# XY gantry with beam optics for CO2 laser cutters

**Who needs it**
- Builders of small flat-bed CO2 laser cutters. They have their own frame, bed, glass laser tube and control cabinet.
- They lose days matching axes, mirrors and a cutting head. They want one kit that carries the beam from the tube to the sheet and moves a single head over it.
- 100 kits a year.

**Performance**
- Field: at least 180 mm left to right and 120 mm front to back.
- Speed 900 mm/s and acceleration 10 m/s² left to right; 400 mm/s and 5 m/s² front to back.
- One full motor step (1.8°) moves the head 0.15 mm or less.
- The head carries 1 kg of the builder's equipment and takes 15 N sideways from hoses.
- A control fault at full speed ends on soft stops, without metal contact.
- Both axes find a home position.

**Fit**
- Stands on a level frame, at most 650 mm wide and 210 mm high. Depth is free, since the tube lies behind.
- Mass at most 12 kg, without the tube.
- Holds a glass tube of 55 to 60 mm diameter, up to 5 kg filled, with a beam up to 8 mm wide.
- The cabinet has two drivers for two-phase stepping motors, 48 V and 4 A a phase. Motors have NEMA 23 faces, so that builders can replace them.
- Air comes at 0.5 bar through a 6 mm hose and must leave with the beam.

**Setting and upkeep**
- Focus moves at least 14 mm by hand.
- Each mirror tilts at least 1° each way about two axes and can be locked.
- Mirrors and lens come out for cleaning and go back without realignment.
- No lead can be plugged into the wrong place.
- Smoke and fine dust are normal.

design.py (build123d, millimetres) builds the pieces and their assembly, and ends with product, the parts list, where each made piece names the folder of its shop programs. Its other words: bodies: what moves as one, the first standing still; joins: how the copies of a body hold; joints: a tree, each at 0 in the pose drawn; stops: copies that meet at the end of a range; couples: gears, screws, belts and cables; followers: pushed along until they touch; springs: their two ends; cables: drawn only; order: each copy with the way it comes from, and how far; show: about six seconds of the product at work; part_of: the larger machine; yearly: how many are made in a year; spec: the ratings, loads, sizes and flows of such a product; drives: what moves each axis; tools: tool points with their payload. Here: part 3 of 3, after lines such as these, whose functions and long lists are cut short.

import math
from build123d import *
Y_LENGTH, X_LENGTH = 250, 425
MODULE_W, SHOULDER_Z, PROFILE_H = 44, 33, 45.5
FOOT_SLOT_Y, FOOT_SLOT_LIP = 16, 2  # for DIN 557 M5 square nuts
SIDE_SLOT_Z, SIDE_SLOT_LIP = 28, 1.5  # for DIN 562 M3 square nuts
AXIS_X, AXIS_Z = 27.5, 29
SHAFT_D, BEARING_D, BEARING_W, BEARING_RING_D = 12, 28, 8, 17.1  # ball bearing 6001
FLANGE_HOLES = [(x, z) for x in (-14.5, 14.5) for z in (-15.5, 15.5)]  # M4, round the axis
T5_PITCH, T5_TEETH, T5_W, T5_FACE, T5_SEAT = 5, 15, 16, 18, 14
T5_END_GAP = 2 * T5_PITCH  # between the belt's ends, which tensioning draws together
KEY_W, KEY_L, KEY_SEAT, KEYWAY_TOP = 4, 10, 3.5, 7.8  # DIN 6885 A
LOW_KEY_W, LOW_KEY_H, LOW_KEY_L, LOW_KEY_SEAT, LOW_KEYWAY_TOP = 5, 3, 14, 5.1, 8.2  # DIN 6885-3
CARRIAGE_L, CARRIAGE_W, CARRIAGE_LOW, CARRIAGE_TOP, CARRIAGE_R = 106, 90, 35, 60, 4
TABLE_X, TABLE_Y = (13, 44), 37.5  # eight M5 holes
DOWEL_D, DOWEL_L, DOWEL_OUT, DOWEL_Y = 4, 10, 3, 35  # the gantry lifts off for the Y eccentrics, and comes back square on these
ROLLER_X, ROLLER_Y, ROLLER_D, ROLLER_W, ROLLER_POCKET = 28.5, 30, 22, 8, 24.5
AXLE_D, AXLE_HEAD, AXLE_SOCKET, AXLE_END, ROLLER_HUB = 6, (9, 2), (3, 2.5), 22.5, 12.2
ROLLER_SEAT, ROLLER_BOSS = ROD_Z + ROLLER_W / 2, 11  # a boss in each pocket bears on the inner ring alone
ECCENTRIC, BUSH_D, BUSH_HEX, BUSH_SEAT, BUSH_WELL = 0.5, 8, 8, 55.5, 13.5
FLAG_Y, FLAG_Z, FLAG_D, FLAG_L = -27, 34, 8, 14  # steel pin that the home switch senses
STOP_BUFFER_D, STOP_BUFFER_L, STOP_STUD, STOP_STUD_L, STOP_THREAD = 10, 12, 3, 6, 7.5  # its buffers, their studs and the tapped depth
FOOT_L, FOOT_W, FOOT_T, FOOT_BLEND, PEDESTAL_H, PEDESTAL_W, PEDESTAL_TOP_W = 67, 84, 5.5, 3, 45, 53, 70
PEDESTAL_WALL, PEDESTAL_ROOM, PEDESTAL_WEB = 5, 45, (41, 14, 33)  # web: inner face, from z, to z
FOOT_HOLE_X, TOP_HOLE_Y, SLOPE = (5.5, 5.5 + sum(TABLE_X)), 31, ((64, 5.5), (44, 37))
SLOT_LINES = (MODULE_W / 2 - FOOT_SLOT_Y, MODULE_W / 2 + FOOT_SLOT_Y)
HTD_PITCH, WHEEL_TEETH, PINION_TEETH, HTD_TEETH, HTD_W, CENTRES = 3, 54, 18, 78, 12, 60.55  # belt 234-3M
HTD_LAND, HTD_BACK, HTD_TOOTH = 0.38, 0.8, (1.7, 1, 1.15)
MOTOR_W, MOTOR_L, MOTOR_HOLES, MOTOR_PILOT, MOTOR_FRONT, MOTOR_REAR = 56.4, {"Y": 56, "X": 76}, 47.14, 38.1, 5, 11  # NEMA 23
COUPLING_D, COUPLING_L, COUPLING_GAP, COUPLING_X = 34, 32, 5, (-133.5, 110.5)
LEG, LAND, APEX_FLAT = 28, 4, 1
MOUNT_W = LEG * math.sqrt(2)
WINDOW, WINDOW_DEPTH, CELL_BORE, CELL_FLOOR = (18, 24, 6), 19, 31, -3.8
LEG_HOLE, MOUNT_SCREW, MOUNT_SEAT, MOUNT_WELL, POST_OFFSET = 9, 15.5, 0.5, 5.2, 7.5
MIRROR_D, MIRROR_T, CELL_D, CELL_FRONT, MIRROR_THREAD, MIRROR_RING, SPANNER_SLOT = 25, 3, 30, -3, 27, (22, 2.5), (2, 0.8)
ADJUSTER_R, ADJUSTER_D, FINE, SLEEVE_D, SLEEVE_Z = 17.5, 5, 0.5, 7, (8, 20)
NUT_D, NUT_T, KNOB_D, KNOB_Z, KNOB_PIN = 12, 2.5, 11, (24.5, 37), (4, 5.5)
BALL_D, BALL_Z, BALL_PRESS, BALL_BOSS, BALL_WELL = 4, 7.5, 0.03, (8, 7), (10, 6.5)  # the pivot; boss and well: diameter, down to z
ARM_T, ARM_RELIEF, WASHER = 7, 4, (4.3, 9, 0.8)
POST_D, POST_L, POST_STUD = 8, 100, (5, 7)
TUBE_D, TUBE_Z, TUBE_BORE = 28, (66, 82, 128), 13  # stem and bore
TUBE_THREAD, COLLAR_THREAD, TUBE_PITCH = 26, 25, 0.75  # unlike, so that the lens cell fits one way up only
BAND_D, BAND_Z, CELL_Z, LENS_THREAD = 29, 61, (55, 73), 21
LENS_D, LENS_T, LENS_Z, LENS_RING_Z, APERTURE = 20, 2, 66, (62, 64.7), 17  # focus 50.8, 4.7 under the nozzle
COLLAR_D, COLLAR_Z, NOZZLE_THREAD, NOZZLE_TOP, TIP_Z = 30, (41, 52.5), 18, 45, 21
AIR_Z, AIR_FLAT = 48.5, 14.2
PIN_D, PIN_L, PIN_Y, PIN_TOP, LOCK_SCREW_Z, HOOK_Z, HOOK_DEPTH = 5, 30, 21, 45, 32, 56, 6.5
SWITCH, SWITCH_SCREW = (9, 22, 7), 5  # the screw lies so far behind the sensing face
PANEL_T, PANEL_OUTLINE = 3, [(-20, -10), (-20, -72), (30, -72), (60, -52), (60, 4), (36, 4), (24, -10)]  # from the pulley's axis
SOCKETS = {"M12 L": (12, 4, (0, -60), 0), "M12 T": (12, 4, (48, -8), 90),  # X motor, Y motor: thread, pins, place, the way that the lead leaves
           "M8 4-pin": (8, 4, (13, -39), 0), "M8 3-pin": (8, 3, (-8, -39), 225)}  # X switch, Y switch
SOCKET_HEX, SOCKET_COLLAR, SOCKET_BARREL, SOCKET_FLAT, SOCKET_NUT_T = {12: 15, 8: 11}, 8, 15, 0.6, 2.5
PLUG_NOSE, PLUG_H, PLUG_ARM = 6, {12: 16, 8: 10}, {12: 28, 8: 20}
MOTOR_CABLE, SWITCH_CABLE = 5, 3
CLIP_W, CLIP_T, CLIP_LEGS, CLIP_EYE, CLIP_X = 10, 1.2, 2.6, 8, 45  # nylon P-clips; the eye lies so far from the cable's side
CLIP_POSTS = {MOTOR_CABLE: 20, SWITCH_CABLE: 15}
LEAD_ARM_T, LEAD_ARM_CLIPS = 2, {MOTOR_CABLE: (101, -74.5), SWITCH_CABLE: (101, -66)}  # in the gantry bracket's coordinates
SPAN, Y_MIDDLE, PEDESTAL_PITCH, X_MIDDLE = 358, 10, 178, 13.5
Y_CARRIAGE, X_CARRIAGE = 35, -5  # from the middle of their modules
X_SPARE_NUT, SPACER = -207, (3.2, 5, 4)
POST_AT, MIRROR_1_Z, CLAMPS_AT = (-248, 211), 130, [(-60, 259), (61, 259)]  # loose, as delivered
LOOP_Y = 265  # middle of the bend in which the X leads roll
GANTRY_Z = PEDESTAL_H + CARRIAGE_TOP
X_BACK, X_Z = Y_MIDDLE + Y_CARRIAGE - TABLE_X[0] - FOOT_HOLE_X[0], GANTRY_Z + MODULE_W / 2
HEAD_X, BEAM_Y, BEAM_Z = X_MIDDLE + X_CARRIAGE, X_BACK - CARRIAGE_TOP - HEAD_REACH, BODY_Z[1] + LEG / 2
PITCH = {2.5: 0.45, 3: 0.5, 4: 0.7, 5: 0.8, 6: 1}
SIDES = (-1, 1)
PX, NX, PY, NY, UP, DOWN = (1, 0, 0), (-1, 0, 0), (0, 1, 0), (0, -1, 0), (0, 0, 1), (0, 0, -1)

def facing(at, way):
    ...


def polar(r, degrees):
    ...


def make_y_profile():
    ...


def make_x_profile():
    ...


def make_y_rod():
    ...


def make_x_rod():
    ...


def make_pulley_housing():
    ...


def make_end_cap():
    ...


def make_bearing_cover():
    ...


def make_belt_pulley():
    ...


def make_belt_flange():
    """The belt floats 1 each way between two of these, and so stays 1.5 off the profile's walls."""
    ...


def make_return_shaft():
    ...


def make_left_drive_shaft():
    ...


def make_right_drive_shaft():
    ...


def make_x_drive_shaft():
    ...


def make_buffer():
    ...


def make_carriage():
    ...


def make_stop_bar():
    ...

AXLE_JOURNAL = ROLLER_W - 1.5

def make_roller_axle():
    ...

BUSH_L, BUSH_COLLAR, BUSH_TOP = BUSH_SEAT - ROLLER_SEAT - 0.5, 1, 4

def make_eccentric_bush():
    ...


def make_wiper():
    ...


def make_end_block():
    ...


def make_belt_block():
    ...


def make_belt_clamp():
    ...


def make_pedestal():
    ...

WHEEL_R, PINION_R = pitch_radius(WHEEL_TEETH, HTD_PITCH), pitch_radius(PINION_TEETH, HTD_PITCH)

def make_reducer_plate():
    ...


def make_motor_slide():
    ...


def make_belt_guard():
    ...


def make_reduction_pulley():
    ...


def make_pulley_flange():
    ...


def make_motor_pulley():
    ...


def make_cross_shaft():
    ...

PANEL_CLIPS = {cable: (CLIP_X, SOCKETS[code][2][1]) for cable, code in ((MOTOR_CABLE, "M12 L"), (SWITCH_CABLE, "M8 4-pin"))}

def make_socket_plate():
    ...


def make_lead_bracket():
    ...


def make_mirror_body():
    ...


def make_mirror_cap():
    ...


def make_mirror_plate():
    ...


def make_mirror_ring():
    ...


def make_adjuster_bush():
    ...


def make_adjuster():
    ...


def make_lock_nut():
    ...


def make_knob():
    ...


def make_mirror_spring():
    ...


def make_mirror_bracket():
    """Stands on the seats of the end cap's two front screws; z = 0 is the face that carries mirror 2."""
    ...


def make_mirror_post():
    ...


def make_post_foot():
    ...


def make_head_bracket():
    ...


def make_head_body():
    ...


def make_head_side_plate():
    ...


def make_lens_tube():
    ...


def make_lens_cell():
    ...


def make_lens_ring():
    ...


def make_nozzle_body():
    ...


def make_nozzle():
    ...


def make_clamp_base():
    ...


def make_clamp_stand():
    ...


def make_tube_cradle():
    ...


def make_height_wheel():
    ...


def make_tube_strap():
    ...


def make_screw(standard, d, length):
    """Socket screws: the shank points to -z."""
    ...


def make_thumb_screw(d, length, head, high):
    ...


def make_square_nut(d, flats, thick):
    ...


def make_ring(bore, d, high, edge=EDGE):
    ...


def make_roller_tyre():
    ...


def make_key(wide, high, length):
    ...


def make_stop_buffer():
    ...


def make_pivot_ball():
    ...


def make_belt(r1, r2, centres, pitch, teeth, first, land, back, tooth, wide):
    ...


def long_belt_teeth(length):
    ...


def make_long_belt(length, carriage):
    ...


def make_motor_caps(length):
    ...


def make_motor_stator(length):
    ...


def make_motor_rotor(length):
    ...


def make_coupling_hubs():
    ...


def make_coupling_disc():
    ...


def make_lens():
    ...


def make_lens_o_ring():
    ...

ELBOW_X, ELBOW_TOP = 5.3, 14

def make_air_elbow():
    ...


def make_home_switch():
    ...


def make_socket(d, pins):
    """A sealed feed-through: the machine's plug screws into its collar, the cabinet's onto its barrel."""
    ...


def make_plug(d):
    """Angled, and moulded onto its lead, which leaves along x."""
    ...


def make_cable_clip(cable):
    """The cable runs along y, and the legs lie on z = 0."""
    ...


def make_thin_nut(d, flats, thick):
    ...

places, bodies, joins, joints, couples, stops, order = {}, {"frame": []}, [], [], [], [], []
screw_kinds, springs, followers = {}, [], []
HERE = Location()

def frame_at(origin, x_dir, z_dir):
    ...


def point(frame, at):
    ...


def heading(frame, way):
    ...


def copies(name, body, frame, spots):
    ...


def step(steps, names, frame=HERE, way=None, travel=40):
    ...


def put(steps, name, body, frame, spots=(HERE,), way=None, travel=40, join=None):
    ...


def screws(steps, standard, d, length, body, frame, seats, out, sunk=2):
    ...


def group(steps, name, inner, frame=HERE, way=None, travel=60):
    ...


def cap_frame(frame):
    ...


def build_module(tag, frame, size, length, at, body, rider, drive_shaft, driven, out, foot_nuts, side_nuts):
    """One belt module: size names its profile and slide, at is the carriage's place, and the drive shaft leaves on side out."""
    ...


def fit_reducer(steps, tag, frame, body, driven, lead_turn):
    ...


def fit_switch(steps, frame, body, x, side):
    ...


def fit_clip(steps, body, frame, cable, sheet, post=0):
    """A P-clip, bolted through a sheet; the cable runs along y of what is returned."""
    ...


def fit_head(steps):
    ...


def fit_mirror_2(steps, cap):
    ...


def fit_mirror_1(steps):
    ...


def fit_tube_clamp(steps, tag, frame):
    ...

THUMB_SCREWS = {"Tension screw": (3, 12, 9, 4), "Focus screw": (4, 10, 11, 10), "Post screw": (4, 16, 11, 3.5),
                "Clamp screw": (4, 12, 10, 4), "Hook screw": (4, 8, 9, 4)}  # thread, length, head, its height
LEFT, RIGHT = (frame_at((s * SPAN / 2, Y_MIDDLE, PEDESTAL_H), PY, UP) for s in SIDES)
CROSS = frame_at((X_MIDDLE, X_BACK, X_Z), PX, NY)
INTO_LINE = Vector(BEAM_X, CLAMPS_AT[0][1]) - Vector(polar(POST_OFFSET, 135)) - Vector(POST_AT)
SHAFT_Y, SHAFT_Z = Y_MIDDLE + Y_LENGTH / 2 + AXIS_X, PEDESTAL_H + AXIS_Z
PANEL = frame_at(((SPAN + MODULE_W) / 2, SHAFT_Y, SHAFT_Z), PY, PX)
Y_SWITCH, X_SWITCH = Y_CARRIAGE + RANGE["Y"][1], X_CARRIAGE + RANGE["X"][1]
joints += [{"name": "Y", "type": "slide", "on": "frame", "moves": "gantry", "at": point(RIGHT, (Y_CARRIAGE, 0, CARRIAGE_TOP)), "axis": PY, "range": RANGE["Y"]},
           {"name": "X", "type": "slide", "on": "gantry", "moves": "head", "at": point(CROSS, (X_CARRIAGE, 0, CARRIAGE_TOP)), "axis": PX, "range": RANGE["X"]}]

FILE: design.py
# Y modules on their pedestals
y_nuts = [a * PEDESTAL_PITCH / 2 + b * TOP_HOLE_Y for a in SIDES for b in SIDES]
right = build_module("right", RIGHT, "Y", Y_LENGTH, Y_CARRIAGE, "frame", "gantry", "Right drive shaft", "Y shaft", 1, y_nuts, [(Y_SWITCH, -1)])
left = build_module("left", LEFT, "Y", Y_LENGTH, Y_CARRIAGE, "frame", "gantry", "Left drive shaft", "Y shaft", -1, y_nuts, [])
y_motor, y_lead = fit_reducer(right, "Y", RIGHT * frame_at((Y_LENGTH / 2 + AXIS_X, MODULE_W / 2, AXIS_Z), UP, PY), "frame", "Y shaft", 90)
y_switch = fit_switch(right, RIGHT, "frame", Y_SWITCH, -1)
for s, module in zip(SIDES, (left, right)):
    for end in SIDES:
        pedestal = frame_at((s * (SPAN - MODULE_W) / 2, Y_MIDDLE + end * PEDESTAL_PITCH / 2, 0), (s, 0, 0), UP)
        put(module, "Pedestal", "frame", pedestal, way=DOWN)
        screws(module, "ISO4762", 5, 12, "frame", pedestal, [(x, k * TOP_HOLE_Y, PEDESTAL_H - PEDESTAL_WALL) for x in SLOT_LINES for k in SIDES], DOWN)
panel, plugs = [], {}
put(panel, "Socket plate", "frame", PANEL)
for code, (d, _, at, way) in SOCKETS.items():
    seat = PANEL * frame_at((*at, 0), (*polar(1, way), 0), DOWN)
    put(panel, f"Socket {code}", "frame", seat, way=UP)
    put(panel, f"Socket nut M{d}", "frame", seat, [Pos(0, 0, -PANEL_T - SOCKET_NUT_T)], DOWN)
    plugs[code] = seat * Pos(0, 0, SOCKET_COLLAR)
group(right, "sockets", panel, PANEL, UP)
screws(right, "ISO4762", 4, 10, "frame", PANEL, [(x, z, PANEL_T) for x, z in FLANGE_HOLES if z < 0], UP)

# Cross shaft
group(order, "left module", left)
for k, (x, shaft) in enumerate(zip(COUPLING_X, ("Left drive shaft-1", "Right drive shaft-1"))):
    spot = frame_at((x, SHAFT_Y, SHAFT_Z), (0, -1, -1) if k == 0 else (0, 1, 1), PX)
    coupling = copies("Coupling hubs", "Y shaft", spot, [HERE]) + copies("Coupling disc", "Y shaft", spot, [HERE])
    step(order, coupling, way=PX)
    joins += [[coupling[0], shaft, "clamp"], [coupling[0], "Cross shaft-1", "clamp"]]
    if k == 0:
        put(order, "Cross shaft", "Y shaft", spot, [Pos(0, 0, COUPLING_GAP / 2)], UP)
group(order, "right module", right, way=PX)

# Gantry
x_nuts = [a * SPAN / 2 + b * FOOT_SLOT_Y - X_MIDDLE for a in SIDES for b in SIDES]
cross = build_module("X", CROSS, "X", X_LENGTH, X_CARRIAGE, "gantry", "head", "X drive shaft", "X shaft", 1, x_nuts, [(X_SWITCH, -1), (X_SPARE_NUT, 1)])
put(cross, "Spacer", "gantry", CROSS, [facing((X_SPARE_NUT, MODULE_W / 2, SIDE_SLOT_Z), PY)], PY)  # a spare slot screw on its sleeve
screws(cross, "ISO4762", 3, 8, "gantry", CROSS, [(X_SPARE_NUT, MODULE_W / 2 + SPACER[2], SIDE_SLOT_Z)], PY)
x_motor, x_lead = fit_reducer(cross, "X", CROSS * frame_at((X_LENGTH / 2 + AXIS_X, MODULE_W / 2, AXIS_Z), DOWN, PY), "gantry", "X shaft", 0)
x_switch = fit_switch(cross, CROSS, "gantry", X_SWITCH, -1)
brackets = [frame_at((s * SPAN / 2, X_BACK, GANTRY_Z), PY, UP) for s in SIDES]
for bracket in brackets:
    put(cross, "Gantry bracket", "gantry", bracket, way=PX)
    screws(cross, "ISO4762", 5, 12, "gantry", bracket, [(PEDESTAL_WALL, s * FOOT_SLOT_Y, z) for s in SIDES for z in SLOT_LINES], PX)
fit_head(cross)
fit_mirror_2(cross, cap_frame(CROSS * Rot(0, 0, 180) * Pos(X_LENGTH / 2, 0, 0)))
group(order, "X module", cross, way=UP, travel=160)
lead_arm, clipped = brackets[1] * Pos(0, 0, FOOT_T), []
put(clipped, "Lead bracket", "gantry", lead_arm)
moving_clips = {cable: fit_clip(clipped, "gantry", lead_arm * frame_at((*at, LEAD_ARM_T), (0, s, 0), UP), cable, LEAD_ARM_T)
                for s, (cable, at) in zip(SIDES, LEAD_ARM_CLIPS.items())}
order.append({"group": "lead bracket", "steps": clipped})
order.append({"put": ["@lead bracket"], "path": [heading(lead_arm, move) for move in ((0, 0, 16), (0, -2.5, 0), (4, 0, 0))]})
for bracket in brackets:
    for s in SIDES:
        under = LEAD_ARM_T if bracket is brackets[1] and s < 0 else 0
        names = screws([], "ISO4762", 5, 14 + under, "gantry", bracket, [(x, s * TABLE_Y, FOOT_T + under) for x in FOOT_HOLE_X], UP)
        order.append({"put": names, "path": [heading(bracket, move) for move in ((0, 0, 16), (0, 2.5 * s, 0), (0, 0, 100))]})  # past the top flange

# Leads
for code, plug in plugs.items():
    put(order, f"Plug {code}", "frame", plug, way=UP, travel=15)
fixed_clips = {cable: fit_clip(order, "frame", PANEL * frame_at((*at, 0), PY, DOWN), cable, PANEL_T, CLIP_POSTS[cable]) for cable, at in PANEL_CLIPS.items()}

# Mounts that stand apart. In the machine the tube clamps are bolted to a shelf 62 above the pedestals' feet, which brings the tube to the beam's
# height, and the pedestals to the frame; here all stand on one table
fit_mirror_1(order)
for tag, at in zip(("left", "right"), CLAMPS_AT):
    fit_tube_clamp(order, tag, Pos(*at))


# ======== Parts list

def thread(male, d, pitch, start, end):
    """A thread between two points, or between two heights on the z axis."""
    start, end = ([0, 0, v] if isinstance(v, (int, float)) else v for v in (start, end))
    return {"male": male, "d": d, "pitch": pitch, "from": start, "to": end}


ALLOY, PROFILE_ALLOY, STAINLESS, BRASS = "aluminium 6061-T6", "aluminium 6063-T6", "stainless steel 303", "brass C360"
BLACK, RED, CHAMPAGNE = "#22222a anodised aluminium", "#c41f3e anodised aluminium", "#c9bfc0 anodised aluminium"
MADE = {  # material, finish and the threads between made pieces
    "Y profile": (PROFILE_ALLOY, CHAMPAGNE), "X profile": (PROFILE_ALLOY, CHAMPAGNE),
    "Y rod": ("hardened shaft steel", "chrome"), "X rod": ("hardened shaft steel", "chrome"),
    "Pulley housing": (ALLOY, BLACK), "End cap": (ALLOY, BLACK), "Bearing cover": (ALLOY, BLACK),
    "Belt pulley": (ALLOY, "anodised aluminium"), "Return shaft": ("steel C45", "nickel"), "Left drive shaft": ("steel C45", "nickel"),
    "Right drive shaft": ("steel C45", "nickel"), "X drive shaft": ("steel C45", "nickel"),
    "Buffer": ("TPU", "#7db9f2 plastic"), "Wiper": ("felt", "white felt"),
    "Carriage": (ALLOY, BLACK, *[thread(False, 5, 0.8, [s * ROLLER_X, -ROLLER_Y, ROLLER_SEAT], [s * ROLLER_X, -ROLLER_Y, CARRIAGE_TOP]) for s in SIDES]),
    "Roller axle": (STAINLESS, "stainless steel", thread(True, 5, 0.8, AXLE_JOURNAL, AXLE_END)),
    "Eccentric bush": (STAINLESS, "stainless steel", thread(False, 5, 0.8, [ECCENTRIC, 0, -BUSH_L], [ECCENTRIC, 0, BUSH_TOP])),
    "End block": (ALLOY, BLACK), "Belt block": (ALLOY, BLACK), "Belt clamp": (ALLOY, BLACK), "Pedestal": (ALLOY, BLACK),
    "Reducer plate": (ALLOY, BLACK), "Motor slide": (ALLOY, BLACK), "Belt guard": (ALLOY, BLACK),
    "Reduction pulley": (ALLOY, RED), "Pulley flange": (ALLOY, RED), "Motor pulley": (ALLOY, RED),
    "Cross shaft": ("steel C45", "chrome"), "Socket plate": ("aluminium 5052-H32", BLACK),
    "Mirror body": (ALLOY, BLACK, thread(False, POST_STUD[0], 0.8, [0, -MOUNT_W / 2, -POST_OFFSET], [0, -WINDOW[1] / 2, -POST_OFFSET])),
    "Mirror cap": (ALLOY, BLACK), "Mirror plate": (ALLOY, RED, thread(False, MIRROR_THREAD, FINE, CELL_FRONT, 0.5)),
    "Mirror ring": (ALLOY, RED, thread(True, MIRROR_THREAD, FINE, 0, MIRROR_RING[1])),
    "Adjuster bush": (BRASS, "brass", thread(False, ADJUSTER_D, FINE, *SLEEVE_Z)),
    "Adjuster": (BRASS, "brass", thread(True, ADJUSTER_D, FINE, LAND, KNOB_Z[0])),
    "Lock nut": (BRASS, "brass", thread(False, ADJUSTER_D, FINE, 0, NUT_T)),
    "Knob": (ALLOY, RED), "Mirror spring": ("spring steel", "steel"), "Mirror bracket": (ALLOY, BLACK),
    "Mirror post": (STAINLESS, "stainless steel", thread(True, POST_STUD[0], 0.8, 2, POST_STUD[1])), "Post foot": (ALLOY, BLACK),
    "Head bracket": (ALLOY, BLACK), "Head body": (ALLOY, BLACK), "Head side plate": ("aluminium 5052-H32", BLACK),
    "Lens tube": (ALLOY, BLACK, thread(False, TUBE_THREAD, TUBE_PITCH, TUBE_Z[0], CELL_Z[1] + 1)),
    "Lens cell": (ALLOY, RED, thread(True, TUBE_THREAD, TUBE_PITCH, TUBE_Z[0] + 1.5, CELL_Z[1]), thread(True, COLLAR_THREAD, TUBE_PITCH, CELL_Z[0], BAND_Z - 1.5),
                  thread(False, LENS_THREAD, FINE, CELL_Z[0], LENS_Z - 0.5)),
    "Lens ring": (ALLOY, BLACK, thread(True, LENS_THREAD, FINE, 0, LENS_RING_Z[1] - LENS_RING_Z[0])),
    "Nozzle body": (ALLOY, BLACK, thread(False, COLLAR_THREAD, TUBE_PITCH, CELL_Z[0] - 1, BAND_Z), thread(False, NOZZLE_THREAD, TUBE_PITCH, COLLAR_Z[0], NOZZLE_TOP)),
    "Nozzle": (ALLOY, "#4a4c60 anodised aluminium", thread(True, NOZZLE_THREAD, TUBE_PITCH, COLLAR_Z[0] + 1.5, NOZZLE_TOP)),
    "Clamp base": (ALLOY, BLACK), "Clamp stand": (ALLOY, BLACK), "Tube cradle": (ALLOY, BLACK), "Height wheel": (ALLOY, RED),
    "Tube strap": ("silicone", "#45a5f5 rubber"),
    "Belt flange": (ALLOY, "anodised aluminium"), "Stop bar": (ALLOY, BLACK), "Lead bracket": ("aluminium 5052-H32", BLACK),
}
Y_MOTOR = "NEMA 23 stepper motor, 57 x 56, D shaft 8, two phases, 1.3 N m at 4 A"
X_MOTOR = "NEMA 23 stepper motor, 57 x 76, D shaft 8, two phases, 1.9 N m at 4 A"
BEARING = "deep groove ball bearing 6001 2RS C3, 12 x 28 x 8"
ROLLER = "U-groove track roller bearing 6 x 22 x 8, sealed, for a 6 mm rod"
COUPLING = "single-disc clamp coupling 34 x 32, bores 12 and 12"
CODINGS = {"M12 L": "M12 L-coded, 4 pins, 63 V, 16 A", "M12 T": "M12 T-coded, 4 pins, 63 V, 12 A",  # IEC 61076-2-111
           "M8 4-pin": "M8 A-coded, 4 pins, 30 V, 3 A", "M8 3-pin": "M8 A-coded, 3 pins, 60 V, 3 A"}  # IEC 61076-2-104


def bought(name, material, finish, grams=None, *threads, **more):
    return {"bought": name, "material": material, "finish": finish, **({"grams": grams} if grams else {}), **({"threads": threads} if threads else {}), **more}


def folder(name):
    return name.lower().replace(" ", "_")


BOUGHT = {  # how each is drawn, and what is ordered
    "Y motor caps": (lambda: make_motor_caps(MOTOR_L["Y"]), bought(Y_MOTOR, "die-cast aluminium", "aluminium", 110)),
    "Y motor stator": (lambda: make_motor_stator(MOTOR_L["Y"]), bought(Y_MOTOR, "laminated steel", "black paint", 400)),
    "Y motor rotor": (lambda: make_motor_rotor(MOTOR_L["Y"]), bought(Y_MOTOR, "steel", "ground steel", 190)),
    "X motor caps": (lambda: make_motor_caps(MOTOR_L["X"]), bought(X_MOTOR, "die-cast aluminium", "aluminium", 110)),
    "X motor stator": (lambda: make_motor_stator(MOTOR_L["X"]), bought(X_MOTOR, "laminated steel", "black paint", 640)),
    "X motor rotor": (lambda: make_motor_rotor(MOTOR_L["X"]), bought(X_MOTOR, "steel", "ground steel", 300)),
    "Bearing outer ring": (lambda: make_ring(BEARING_RING_D + 0.1, BEARING_D, BEARING_W), bought(BEARING, "bearing steel 100Cr6", "steel", 15)),
    "Bearing inner ring": (lambda: make_ring(SHAFT_D, BEARING_RING_D, BEARING_W, 0.1), bought(BEARING, "bearing steel 100Cr6", "steel", 7)),
    "Roller inner ring": (lambda: make_ring(AXLE_D, ROLLER_HUB, ROLLER_W), bought(ROLLER, "bearing steel 100Cr6", "steel", 5.5)),

    "Roller outer ring": (make_roller_tyre, bought(ROLLER, "bearing steel 100Cr6", "steel", 11)),
    "Y belt": (lambda: make_long_belt(Y_LENGTH, Y_CARRIAGE),
               bought(f"timing belt T5, 16 wide, steel cords, open, {long_belt_teeth(Y_LENGTH) * T5_PITCH - T5_END_GAP} long", "rubber", "black rubber", 25, flexible=True)),
    "X belt": (lambda: make_long_belt(X_LENGTH, X_CARRIAGE),
               bought(f"timing belt T5, 16 wide, steel cords, open, {long_belt_teeth(X_LENGTH) * T5_PITCH - T5_END_GAP} long", "rubber", "black rubber", 38, flexible=True)),
    "Reducer belt": (lambda: make_belt(WHEEL_R, PINION_R, CENTRES, HTD_PITCH, HTD_TEETH, 0, HTD_LAND, HTD_BACK, HTD_TOOTH, HTD_W),
                     bought("timing belt round-tooth 3 mm, 12 wide, endless, 234 long, 78 teeth", "rubber", "black rubber", 6.2, flexible=True)),
    "Coupling hubs": (make_coupling_hubs, bought(COUPLING, "aluminium 6061", "#1f7a62 anodised aluminium", 53)),
    "Coupling disc": (make_coupling_disc, bought(COUPLING, "stainless steel", "stainless steel", 9)),
    "Key": (lambda: make_key(KEY_W, KEY_W, KEY_L), bought("feather key 4 x 4 x 10 with round ends", "steel C45", "bright steel", 1.15)),
    "Low key": (lambda: make_key(LOW_KEY_W, LOW_KEY_H, LOW_KEY_L), bought("feather key 5 x 3 x 14 with round ends", "steel C45", "bright steel", 1.5)),
    "Dowel": (lambda: make_ring(0, DOWEL_D, DOWEL_L, 0.4), {"bought": f"ISO2338 {DOWEL_D}x{DOWEL_L}"}),
    "Stop buffer": (make_stop_buffer, bought(f"polyurethane buffer {STOP_BUFFER_D} x {STOP_BUFFER_L}, 95 Shore A, on a steel stud M{STOP_STUD} x {STOP_STUD_L}",
                                             "TPU", "black plastic", 2, thread(True, STOP_STUD, PITCH[STOP_STUD], 0, -STOP_STUD_L))),
    "Pivot ball": (make_pivot_ball, {"bought": f"BALL {BALL_D}"}),
    "Nut M4": (lambda: make_thin_nut(4, 7, 3.2), {"bought": "ISO4032 M4", "finish": "stainless steel"}),
    "Slot nut M5": (lambda: make_square_nut(5, 8, 4), bought("square nut DIN557 M5", "steel", "zinc steel", 1.4, thread(False, 5, 0.8, 0, 4))),
    "Slot nut M3": (lambda: make_square_nut(3, 5.5, 1.8), bought("square nut DIN562 M3", "steel", "zinc steel", 0.3, thread(False, 3, 0.5, 0, 1.8))),
    "Washer": (lambda: make_ring(*WASHER, 0.05), {"bought": "ISO7089 M4", "finish": "stainless steel"}),
    "Spacer": (lambda: make_ring(*SPACER, 0.1), bought("spacer sleeve 3.2 x 5 x 4", "brass", "nickel", 0.4)),
    "Mirror": (lambda: make_ring(0, MIRROR_D, MIRROR_T, 0.2), bought("CO2 laser mirror 25 x 3, molybdenum", "molybdenum", "chrome", 15)),
    "Lens": (make_lens, bought("CO2 laser lens 20 mm, zinc selenide, f 50.8", "zinc selenide", "#f2c51d glass", 3.9)),
    "Lens O-ring": (make_lens_o_ring, {"bought": "ORING 17x1.5"}),
    "Air elbow": (make_air_elbow, bought("hose elbow M5 for 6 x 4 air hose", "brass", "nickel", 8, thread(True, 5, 0.8, [0, 0, 0], [-4.5, 0, 0]))),
    "Flag pin": (lambda: make_ring(0, FLAG_D, FLAG_L, 0.4), {"bought": f"ISO2338 {FLAG_D}x{FLAG_L}"}),
    "Guide pin": (lambda: make_ring(0, PIN_D, PIN_L, 0.4), {"bought": f"ISO2338 {PIN_D}x{PIN_L}"}),
    "Home switch": (make_home_switch, bought("flat inductive proximity sensor 22 x 9 x 7, 24 V, PNP normally closed, range 2 mm on steel", "PBT", "black plastic", 4)),
    **{f"Socket {code}": (lambda d=d, pins=pins: make_socket(d, pins),
                          bought(f"sealed panel feed-through connector {CODINGS[code]}", "brass, nickel plated", "nickel", {12: 16, 8: 7}[d],
                                 thread(True, d, 1, 0, -SOCKET_BARREL), thread(False, d, 1, SOCKET_COLLAR - PLUG_NOSE - 0.4, SOCKET_COLLAR)))
       for code, (d, pins, _, _) in SOCKETS.items()},
    **{f"Plug {code}": (lambda d=d: make_plug(d),
                        bought(f"moulded angled cable plug {CODINGS[code]}", "TPU", "black plastic", {12: 12, 8: 4}[d], thread(True, d, 1, 0, -PLUG_NOSE)))
       for code, (d, _, _, _) in SOCKETS.items()},
    **{f"Socket nut M{d}": (lambda d=d: make_thin_nut(d, SOCKET_HEX[d], SOCKET_NUT_T),
                            bought(f"panel nut M{d} x 1", "brass, nickel plated", "nickel", None, thread(False, d, 1, 0, SOCKET_NUT_T))) for d in SOCKET_HEX},
    **{f"Cable clip {cable}": (lambda cable=cable: make_cable_clip(cable),
                               bought(f"nylon P-clip {cable} mm, 10 wide, M4, black", "PA6", "black plastic", 0.6, flexible=True)) for cable in CLIP_POSTS},
    **{f"Clip post {high}": (lambda high=high: make_ring(WASHER[0], 8, high, 0.1), bought(f"spacer sleeve 4.3 x 8 x {high}", "aluminium", "aluminium"))
       for high in CLIP_POSTS.values()},
    **{name: (lambda size=size: make_thumb_screw(*size),
              bought(f"knurled thumb screw M{size[0]} x {size[1]}, head {size[2]} x {size[3]}", "stainless steel", "stainless steel", None, thread(True, size[0], PITCH[size[0]], 0, -size[1])))
       for name, size in THUMB_SCREWS.items()},
}
pieces = {name: {"folder": folder(name), "material": material, "finish": finish, **({"threads": threads} if threads else {})} for name, (material, finish, *threads) in MADE.items()}
pieces["Gantry bracket"] = pieces["Pedestal"]
pieces["Y profile"]["set"] = pieces["X profile"]["set"] = True
pieces |= {name: entry for name, (_, entry) in BOUGHT.items()}
pieces |= {name: {"bought": f"{standard} M{d}x{length}", "finish": "stainless steel"} for name, (standard, d, length) in screw_kinds.items()}


def placed(name, shape):
    return [at * shape for at in places[name]]


if __name__ == "__main__":
    part = {name: make() for name, (make, _) in BOUGHT.items()} | {name: make_screw(*kind) for name, kind in screw_kinds.items()}
    assembly = Compound(children=[
        *placed("Y profile", make_y_profile()),  # Y profile
        *placed("Y rod", make_y_rod()),  # Y rod
        *placed("Carriage", make_carriage()),  # Carriage
        *placed("Eccentric bush", make_eccentric_bush()),  # Eccentric bush
        *placed("Roller axle", make_roller_axle()),  # Roller axle
        *placed("Wiper", make_wiper()),  # Wiper
        *placed("Belt block", make_belt_block()),  # Belt block
        *placed("Belt clamp", make_belt_clamp()),  # Belt clamp
        *placed("End block", make_end_block()),  # End block
        *placed("Pulley housing", make_pulley_housing()),  # Pulley housing
        *placed("Buffer", make_buffer()),  # Buffer
        *placed("Right drive shaft", make_right_drive_shaft()),  # Right drive shaft
        *placed("Belt pulley", make_belt_pulley()),  # Belt pulley
        *placed("Belt flange", make_belt_flange()),  # Belt flange
        *placed("Bearing cover", make_bearing_cover()),  # Bearing cover
        *placed("Return shaft", make_return_shaft()),  # Return shaft
        *placed("End cap", make_end_cap()),  # End cap
        *placed("Left drive shaft", make_left_drive_shaft()),  # Left drive shaft
        *placed("Motor slide", make_motor_slide()),  # Motor slide
        *placed("Motor pulley", make_motor_pulley()),  # Motor pulley
        *placed("Reducer plate", make_reducer_plate()),  # Reducer plate
        *placed("Reduction pulley", make_reduction_pulley()),  # Reduction pulley
        *placed("Pulley flange", make_pulley_flange()),  # Pulley flange
        *placed("Belt guard", make_belt_guard()),  # Belt guard
        *placed("Pedestal", make_pedestal()),  # Pedestal
        *placed("Socket plate", make_socket_plate()),  # Socket plate
        *placed("Cross shaft", make_cross_shaft()),  # Cross shaft
        *placed("X profile", make_x_profile()),  # X profile
        *placed("X rod", make_x_rod()),  # X rod
        *placed("X drive shaft", make_x_drive_shaft()),  # X drive shaft
        *placed("Gantry bracket", make_pedestal()),  # Gantry bracket
        *placed("Stop bar", make_stop_bar()),  # Stop bar
        *placed("Lead bracket", make_lead_bracket()),  # Lead bracket
        *placed("Head bracket", make_head_bracket()),  # Head bracket
        *placed("Head body", make_head_body()),  # Head body
        *placed("Mirror body", make_mirror_body()),  # Mirror body
        *placed("Mirror plate", make_mirror_plate()),  # Mirror plate
        *placed("Adjuster bush", make_adjuster_bush()),  # Adjuster bush
        *placed("Mirror ring", make_mirror_ring()),  # Mirror ring
        *placed("Mirror spring", make_mirror_spring()),  # Mirror spring
        *placed("Mirror cap", make_mirror_cap()),  # Mirror cap
        *placed("Adjuster", make_adjuster()),  # Adjuster
        *placed("Lock nut", make_lock_nut()),  # Lock nut
        *placed("Knob", make_knob()),  # Knob
        *placed("Head side plate", make_head_side_plate()),  # Head side plate
        *placed("Lens cell", make_lens_cell()),  # Lens cell
        *placed("Lens ring", make_lens_ring()),  # Lens ring
        *placed("Lens tube", make_lens_tube()),  # Lens tube
        *placed("Nozzle body", make_nozzle_body()),  # Nozzle body
        *placed("Nozzle", make_nozzle()),  # Nozzle
        *placed("Mirror bracket", make_mirror_bracket()),  # Mirror bracket
        *placed("Mirror post", make_mirror_post()),  # Mirror post
        *placed("Post foot", make_post_foot()),  # Post foot
        *placed("Clamp stand", make_clamp_stand()),  # Clamp stand
        *placed("Clamp base", make_clamp_base()),  # Clamp base
        *placed("Tube cradle", make_tube_cradle()),  # Tube cradle
        *placed("Height wheel", make_height_wheel()),  # Height wheel
        *placed("Tube strap", make_tube_strap()),  # Tube strap
        *placed("Slot nut M5", part["Slot nut M5"]),  # Slot nut M5
        *placed("Slot nut M3", part["Slot nut M3"]),  # Slot nut M3
        *placed("Roller inner ring", part["Roller inner ring"]),  # Roller inner ring
        *placed("Roller outer ring", part["Roller outer ring"]),  # Roller outer ring
        *placed("Flag pin", part["Flag pin"]),  # Flag pin
        *placed("Dowel", part["Dowel"]),  # Dowel
        *placed("Stop buffer", part["Stop buffer"]),  # Stop buffer
        *placed("Key", part["Key"]),  # Key
        *placed("Low key", part["Low key"]),  # Low key
        *placed("Bearing outer ring", part["Bearing outer ring"]),  # Bearing outer ring
        *placed("Bearing inner ring", part["Bearing inner ring"]),  # Bearing inner ring
        *placed("Y belt", part["Y belt"]),  # Y belt
        *placed("Y motor caps", part["Y motor caps"]),  # Y motor caps
        *placed("Y motor stator", part["Y motor stator"]),  # Y motor stator
        *placed("Y motor rotor", part["Y motor rotor"]),  # Y motor rotor
        *placed("Washer", part["Washer"]),  # Washer
        *placed("Tension screw", part["Tension screw"]),  # Tension screw
        *placed("Reducer belt", part["Reducer belt"]),  # Reducer belt
        *placed("Home switch", part["Home switch"]),  # Home switch
        *placed("Socket M12 L", part["Socket M12 L"]),  # Socket M12 L
        *placed("Socket M12 T", part["Socket M12 T"]),  # Socket M12 T
        *placed("Socket M8 4-pin", part["Socket M8 4-pin"]),  # Socket M8 4-pin
        *placed("Socket M8 3-pin", part["Socket M8 3-pin"]),  # Socket M8 3-pin
        *placed("Socket nut M12", part["Socket nut M12"]),  # Socket nut M12
        *placed("Socket nut M8", part["Socket nut M8"]),  # Socket nut M8
        *placed("Plug M12 L", part["Plug M12 L"]),  # Plug M12 L
        *placed("Plug M12 T", part["Plug M12 T"]),  # Plug M12 T
        *placed("Plug M8 4-pin", part["Plug M8 4-pin"]),  # Plug M8 4-pin
        *placed("Plug M8 3-pin", part["Plug M8 3-pin"]),  # Plug M8 3-pin
        *placed("Cable clip 5", part["Cable clip 5"]),  # Cable clip 5
        *placed("Cable clip 3", part["Cable clip 3"]),  # Cable clip 3
        *placed("Clip post 20", part["Clip post 20"]),  # Clip post 20
        *placed("Clip post 15", part["Clip post 15"]),  # Clip post 15
        *placed("Nut M4", part["Nut M4"]),  # Nut M4
        *placed("Coupling hubs", part["Coupling hubs"]),  # Coupling hubs
        *placed("Coupling disc", part["Coupling disc"]),  # Coupling disc
        *placed("X belt", part["X belt"]),  # X belt
        *placed("Spacer", part["Spacer"]),  # Spacer
        *placed("X motor caps", part["X motor caps"]),  # X motor caps
        *placed("X motor stator", part["X motor stator"]),  # X motor stator
        *placed("X motor rotor", part["X motor rotor"]),  # X motor rotor
        *placed("Mirror", part["Mirror"]),  # Mirror
        *placed("Pivot ball", part["Pivot ball"]),  # Pivot ball
        *placed("Lens", part["Lens"]),  # Lens
        *placed("Lens O-ring", part["Lens O-ring"]),  # Lens O-ring
        *placed("Air elbow", part["Air elbow"]),  # Air elbow
        *placed("Focus screw", part["Focus screw"]),  # Focus screw
        *placed("Post screw", part["Post screw"]),  # Post screw
        *placed("Guide pin", part["Guide pin"]),  # Guide pin
        *placed("Clamp screw", part["Clamp screw"]),  # Clamp screw
        *placed("Hook screw", part["Hook screw"]),  # Hook screw
        *placed("Button screw M5x12", part["Button screw M5x12"]),  # Button screw M5x12
        *placed("Cap screw M2.5x12", part["Cap screw M2.5x12"]),  # Cap screw M2.5x12
        *placed("Cap screw M2.5x8", part["Cap screw M2.5x8"]),  # Cap screw M2.5x8
        *placed("Cap screw M3x12", part["Cap screw M3x12"]),  # Cap screw M3x12
        *placed("Cap screw M3x16", part["Cap screw M3x16"]),  # Cap screw M3x16
        *placed("Cap screw M3x20", part["Cap screw M3x20"]),  # Cap screw M3x20
        *placed("Cap screw M3x8", part["Cap screw M3x8"]),  # Cap screw M3x8
        *placed("Cap screw M4x10", part["Cap screw M4x10"]),  # Cap screw M4x10
        *placed("Cap screw M4x14", part["Cap screw M4x14"]),  # Cap screw M4x14
        *placed("Cap screw M4x16", part["Cap screw M4x16"]),  # Cap screw M4x16
        *placed("Cap screw M4x25", part["Cap screw M4x25"]),  # Cap screw M4x25
        *placed("Cap screw M4x30", part["Cap screw M4x30"]),  # Cap screw M4x30
        *placed("Cap screw M4x35", part["Cap screw M4x35"]),  # Cap screw M4x35
        *placed("Cap screw M4x6", part["Cap screw M4x6"]),  # Cap screw M4x6
        *placed("Cap screw M4x8", part["Cap screw M4x8"]),  # Cap screw M4x8
        *placed("Cap screw M5x12", part["Cap screw M5x12"]),  # Cap screw M5x12
        *placed("Cap screw M5x14", part["Cap screw M5x14"]),  # Cap screw M5x14
        *placed("Cap screw M5x16", part["Cap screw M5x16"]),  # Cap screw M5x16
        *placed("Countersunk screw M3x8", part["Countersunk screw M3x8"]),  # Countersunk screw M3x8
        *placed("Countersunk screw M4x12", part["Countersunk screw M4x12"]),  # Countersunk screw M4x12
        *placed("Countersunk screw M4x16", part["Countersunk screw M4x16"]),  # Countersunk screw M4x16
        *placed("Countersunk screw M4x35", part["Countersunk screw M4x35"]),  # Countersunk screw M4x35
        *placed("Set screw M3x3", part["Set screw M3x3"]),  # Set screw M3x3
        *placed("Set screw M3x4", part["Set screw M3x4"]),  # Set screw M3x4
        *placed("Set screw M3x6", part["Set screw M3x6"]),  # Set screw M3x6
    ])


def cable(d, *through):
    return {"d": d, "finish": "black rubber", "through": through}


def lead(body, frame, at=(0, 0, 0), way=PX):
    return [body, point(frame, at), heading(frame, way)]


def to_plug(code):
    d = SOCKETS[code][0]
    return lead("frame", plugs[code], (PLUG_ARM[d], 0, PLUG_H[d]), NX)


def rolling_loop(size):
    """From the clip on the gantry to the clip on the frame in a U of ten diameters' radius or more, which rolls clear of the table at half Y's speed."""
    top, low, half = moving_clips[size].position, fixed_clips[size].position, Vector(0, CLIP_W / 2)
    start, end = (Vector(at.X, LOOP_Y, at.Z) for at in (top, low))
    crown = (start + end) / 2 + Vector(0, (end - start).length / 2)
    return [*(lead("gantry", HERE, top + half * s, PY) for s in SIDES), lead("frame", HERE, start, PY), lead("frame", HERE, crown, (end - start).normalized()),
            lead("frame", HERE, end, NY), *(lead("frame", HERE, low - half * s, NY) for s in SIDES)]


SWITCH_LEAD = ((0, SWITCH_SCREW - SWITCH[1], SWITCH[2] / 2), NY)


product = {
    "name": "Belt-driven XY gantry for a CO2 laser cutter",
    "yearly": 100,
    "part_of": "CO2 laser cutter",
    # Set screws and the screws on gantry and head take medium thread lock; it is listed as no join
    "pieces": pieces, "bodies": bodies, "joins": joins, "joints": joints, "stops": stops, "couples": couples, "springs": springs, "followers": followers, "order": order,
    # Through 3:1 on a pitch radius of 11.94, 25 mm a motor turn, the motors hold 327 and 477 N: a third of it running, a half at the peak.
    # With payload, rotor and friction, Y needs 60 N for 5 m/s2 and X 60 N for 10 m/s2. Homing is slow, and the controller keeps 5 off the stops.
    "drives": [{"joint": "Y", "by": y_motor, "rated": 105, "peak": 160, "speed": 400, "brake": False},
               {"joint": "X", "by": x_motor, "rated": 155, "peak": 235, "speed": 900, "brake": False}],
    "tools": [{"on": "Nozzle-1", "at": [HEAD_X, BEAM_Y, TIP_Z], "payload_kg": 1}],
    # The controller, both step drivers and the stop circuit are in the builder's cabinet. Its four leads and the machine's four meet in sealed
    # feed-throughs, each with a coding of its own: no plug fits another socket, and no contact lies bare.
    # Rail 48 V, 6 A, from the cabinet through a 6.3 A fuse and the stop contactor, which the stop button and the lid switch drop:
    #   Y driver, 4 A a phase: Socket M12 T, cable 1 (4 x 0.5 mm2), Y motor
    #   X driver, 4 A a phase: Socket M12 L, cable 2 (4 x 0.5 mm2, highly flexible, clipped at both ends of its loop), X motor
    # No mains comes to the gantry; the builder's earth lug goes under a screw of the socket plate.
    # Rail 24 V, 0.1 A, from the controller:
    #   Y home input: Socket M8 3-pin, cable 3 (3 x 0.14 mm2), Home switch-1
    #   X home input: Socket M8 4-pin, cable 4 (3 x 0.14 mm2, highly flexible, clipped at both ends of its loop), Home switch-2
    # The air hose is the builder's, as are the pump and the housing that it hangs from.
    "cables": [cable(MOTOR_CABLE, lead("frame", y_lead), ["frame", [193, 211, 123], (-0.8, 0, -0.6)], to_plug("M12 T")),
               cable(MOTOR_CABLE, lead("gantry", x_lead), ["gantry", [253.5, 105.5, 97.5], UP], *rolling_loop(MOTOR_CABLE), to_plug("M12 L")),
               cable(SWITCH_CABLE, lead("frame", y_switch, *SWITCH_LEAD), ["frame", [205, 88, 45], PY], ["frame", [210, 120, 44], (0.2, 1, -0.2)],
                     ["frame", [212, 133, 27], DOWN], ["frame", [197, 133, 13], NX], to_plug("M8 3-pin")),
               cable(SWITCH_CABLE, lead("gantry", x_switch, *SWITCH_LEAD), ["gantry", [112, 36, 104], (0.6, 0.6, 0.5)], ["gantry", [148, 47, 129], PX],
                     ["gantry", [206, 47, 129], PX], ["gantry", [218, 78, 124], PY], ["gantry", [231, 103, 119], (1, 1, -0.2)],
                     *rolling_loop(SWITCH_CABLE), to_plug("M8 4-pin"))],
    "show": [{"move": {"mirror 1 place": INTO_LINE.length, "mirror 1 height": BEAM_Z - MIRROR_1_Z, "focus": -12, "X": -100, "Y": 25}, "seconds": 1.2},
             {"move": {"X": 85}, "seconds": 0.9}, {"move": {"Y": -95}, "seconds": 0.8},
             {"move": {"X": -100}, "seconds": 0.9}, {"move": {"Y": 25}, "seconds": 0.8},
             {"move": {"X": 85, "Y": -95}, "seconds": 1}, {"move": {"X": 0, "Y": 0, "focus": 0}, "seconds": 1}],
    "spec": {"grams": 10500,
             "volts": 48, "mates": [["Motor slide-1", "NEMA 23"], ["Motor slide-2", "NEMA 23"]],
             "loads": [{"on": "Head body-1", "newtons": 15, "way": PX}],
             "flows": [{"of": "air", "bar": 0.5, "in": [HEAD_X + AIR_FLAT + ELBOW_X, BEAM_Y, AIR_Z + ELBOW_TOP - 1], "out": [HEAD_X, BEAM_Y, TIP_Z + 1], "bore": 1.5}]},
}
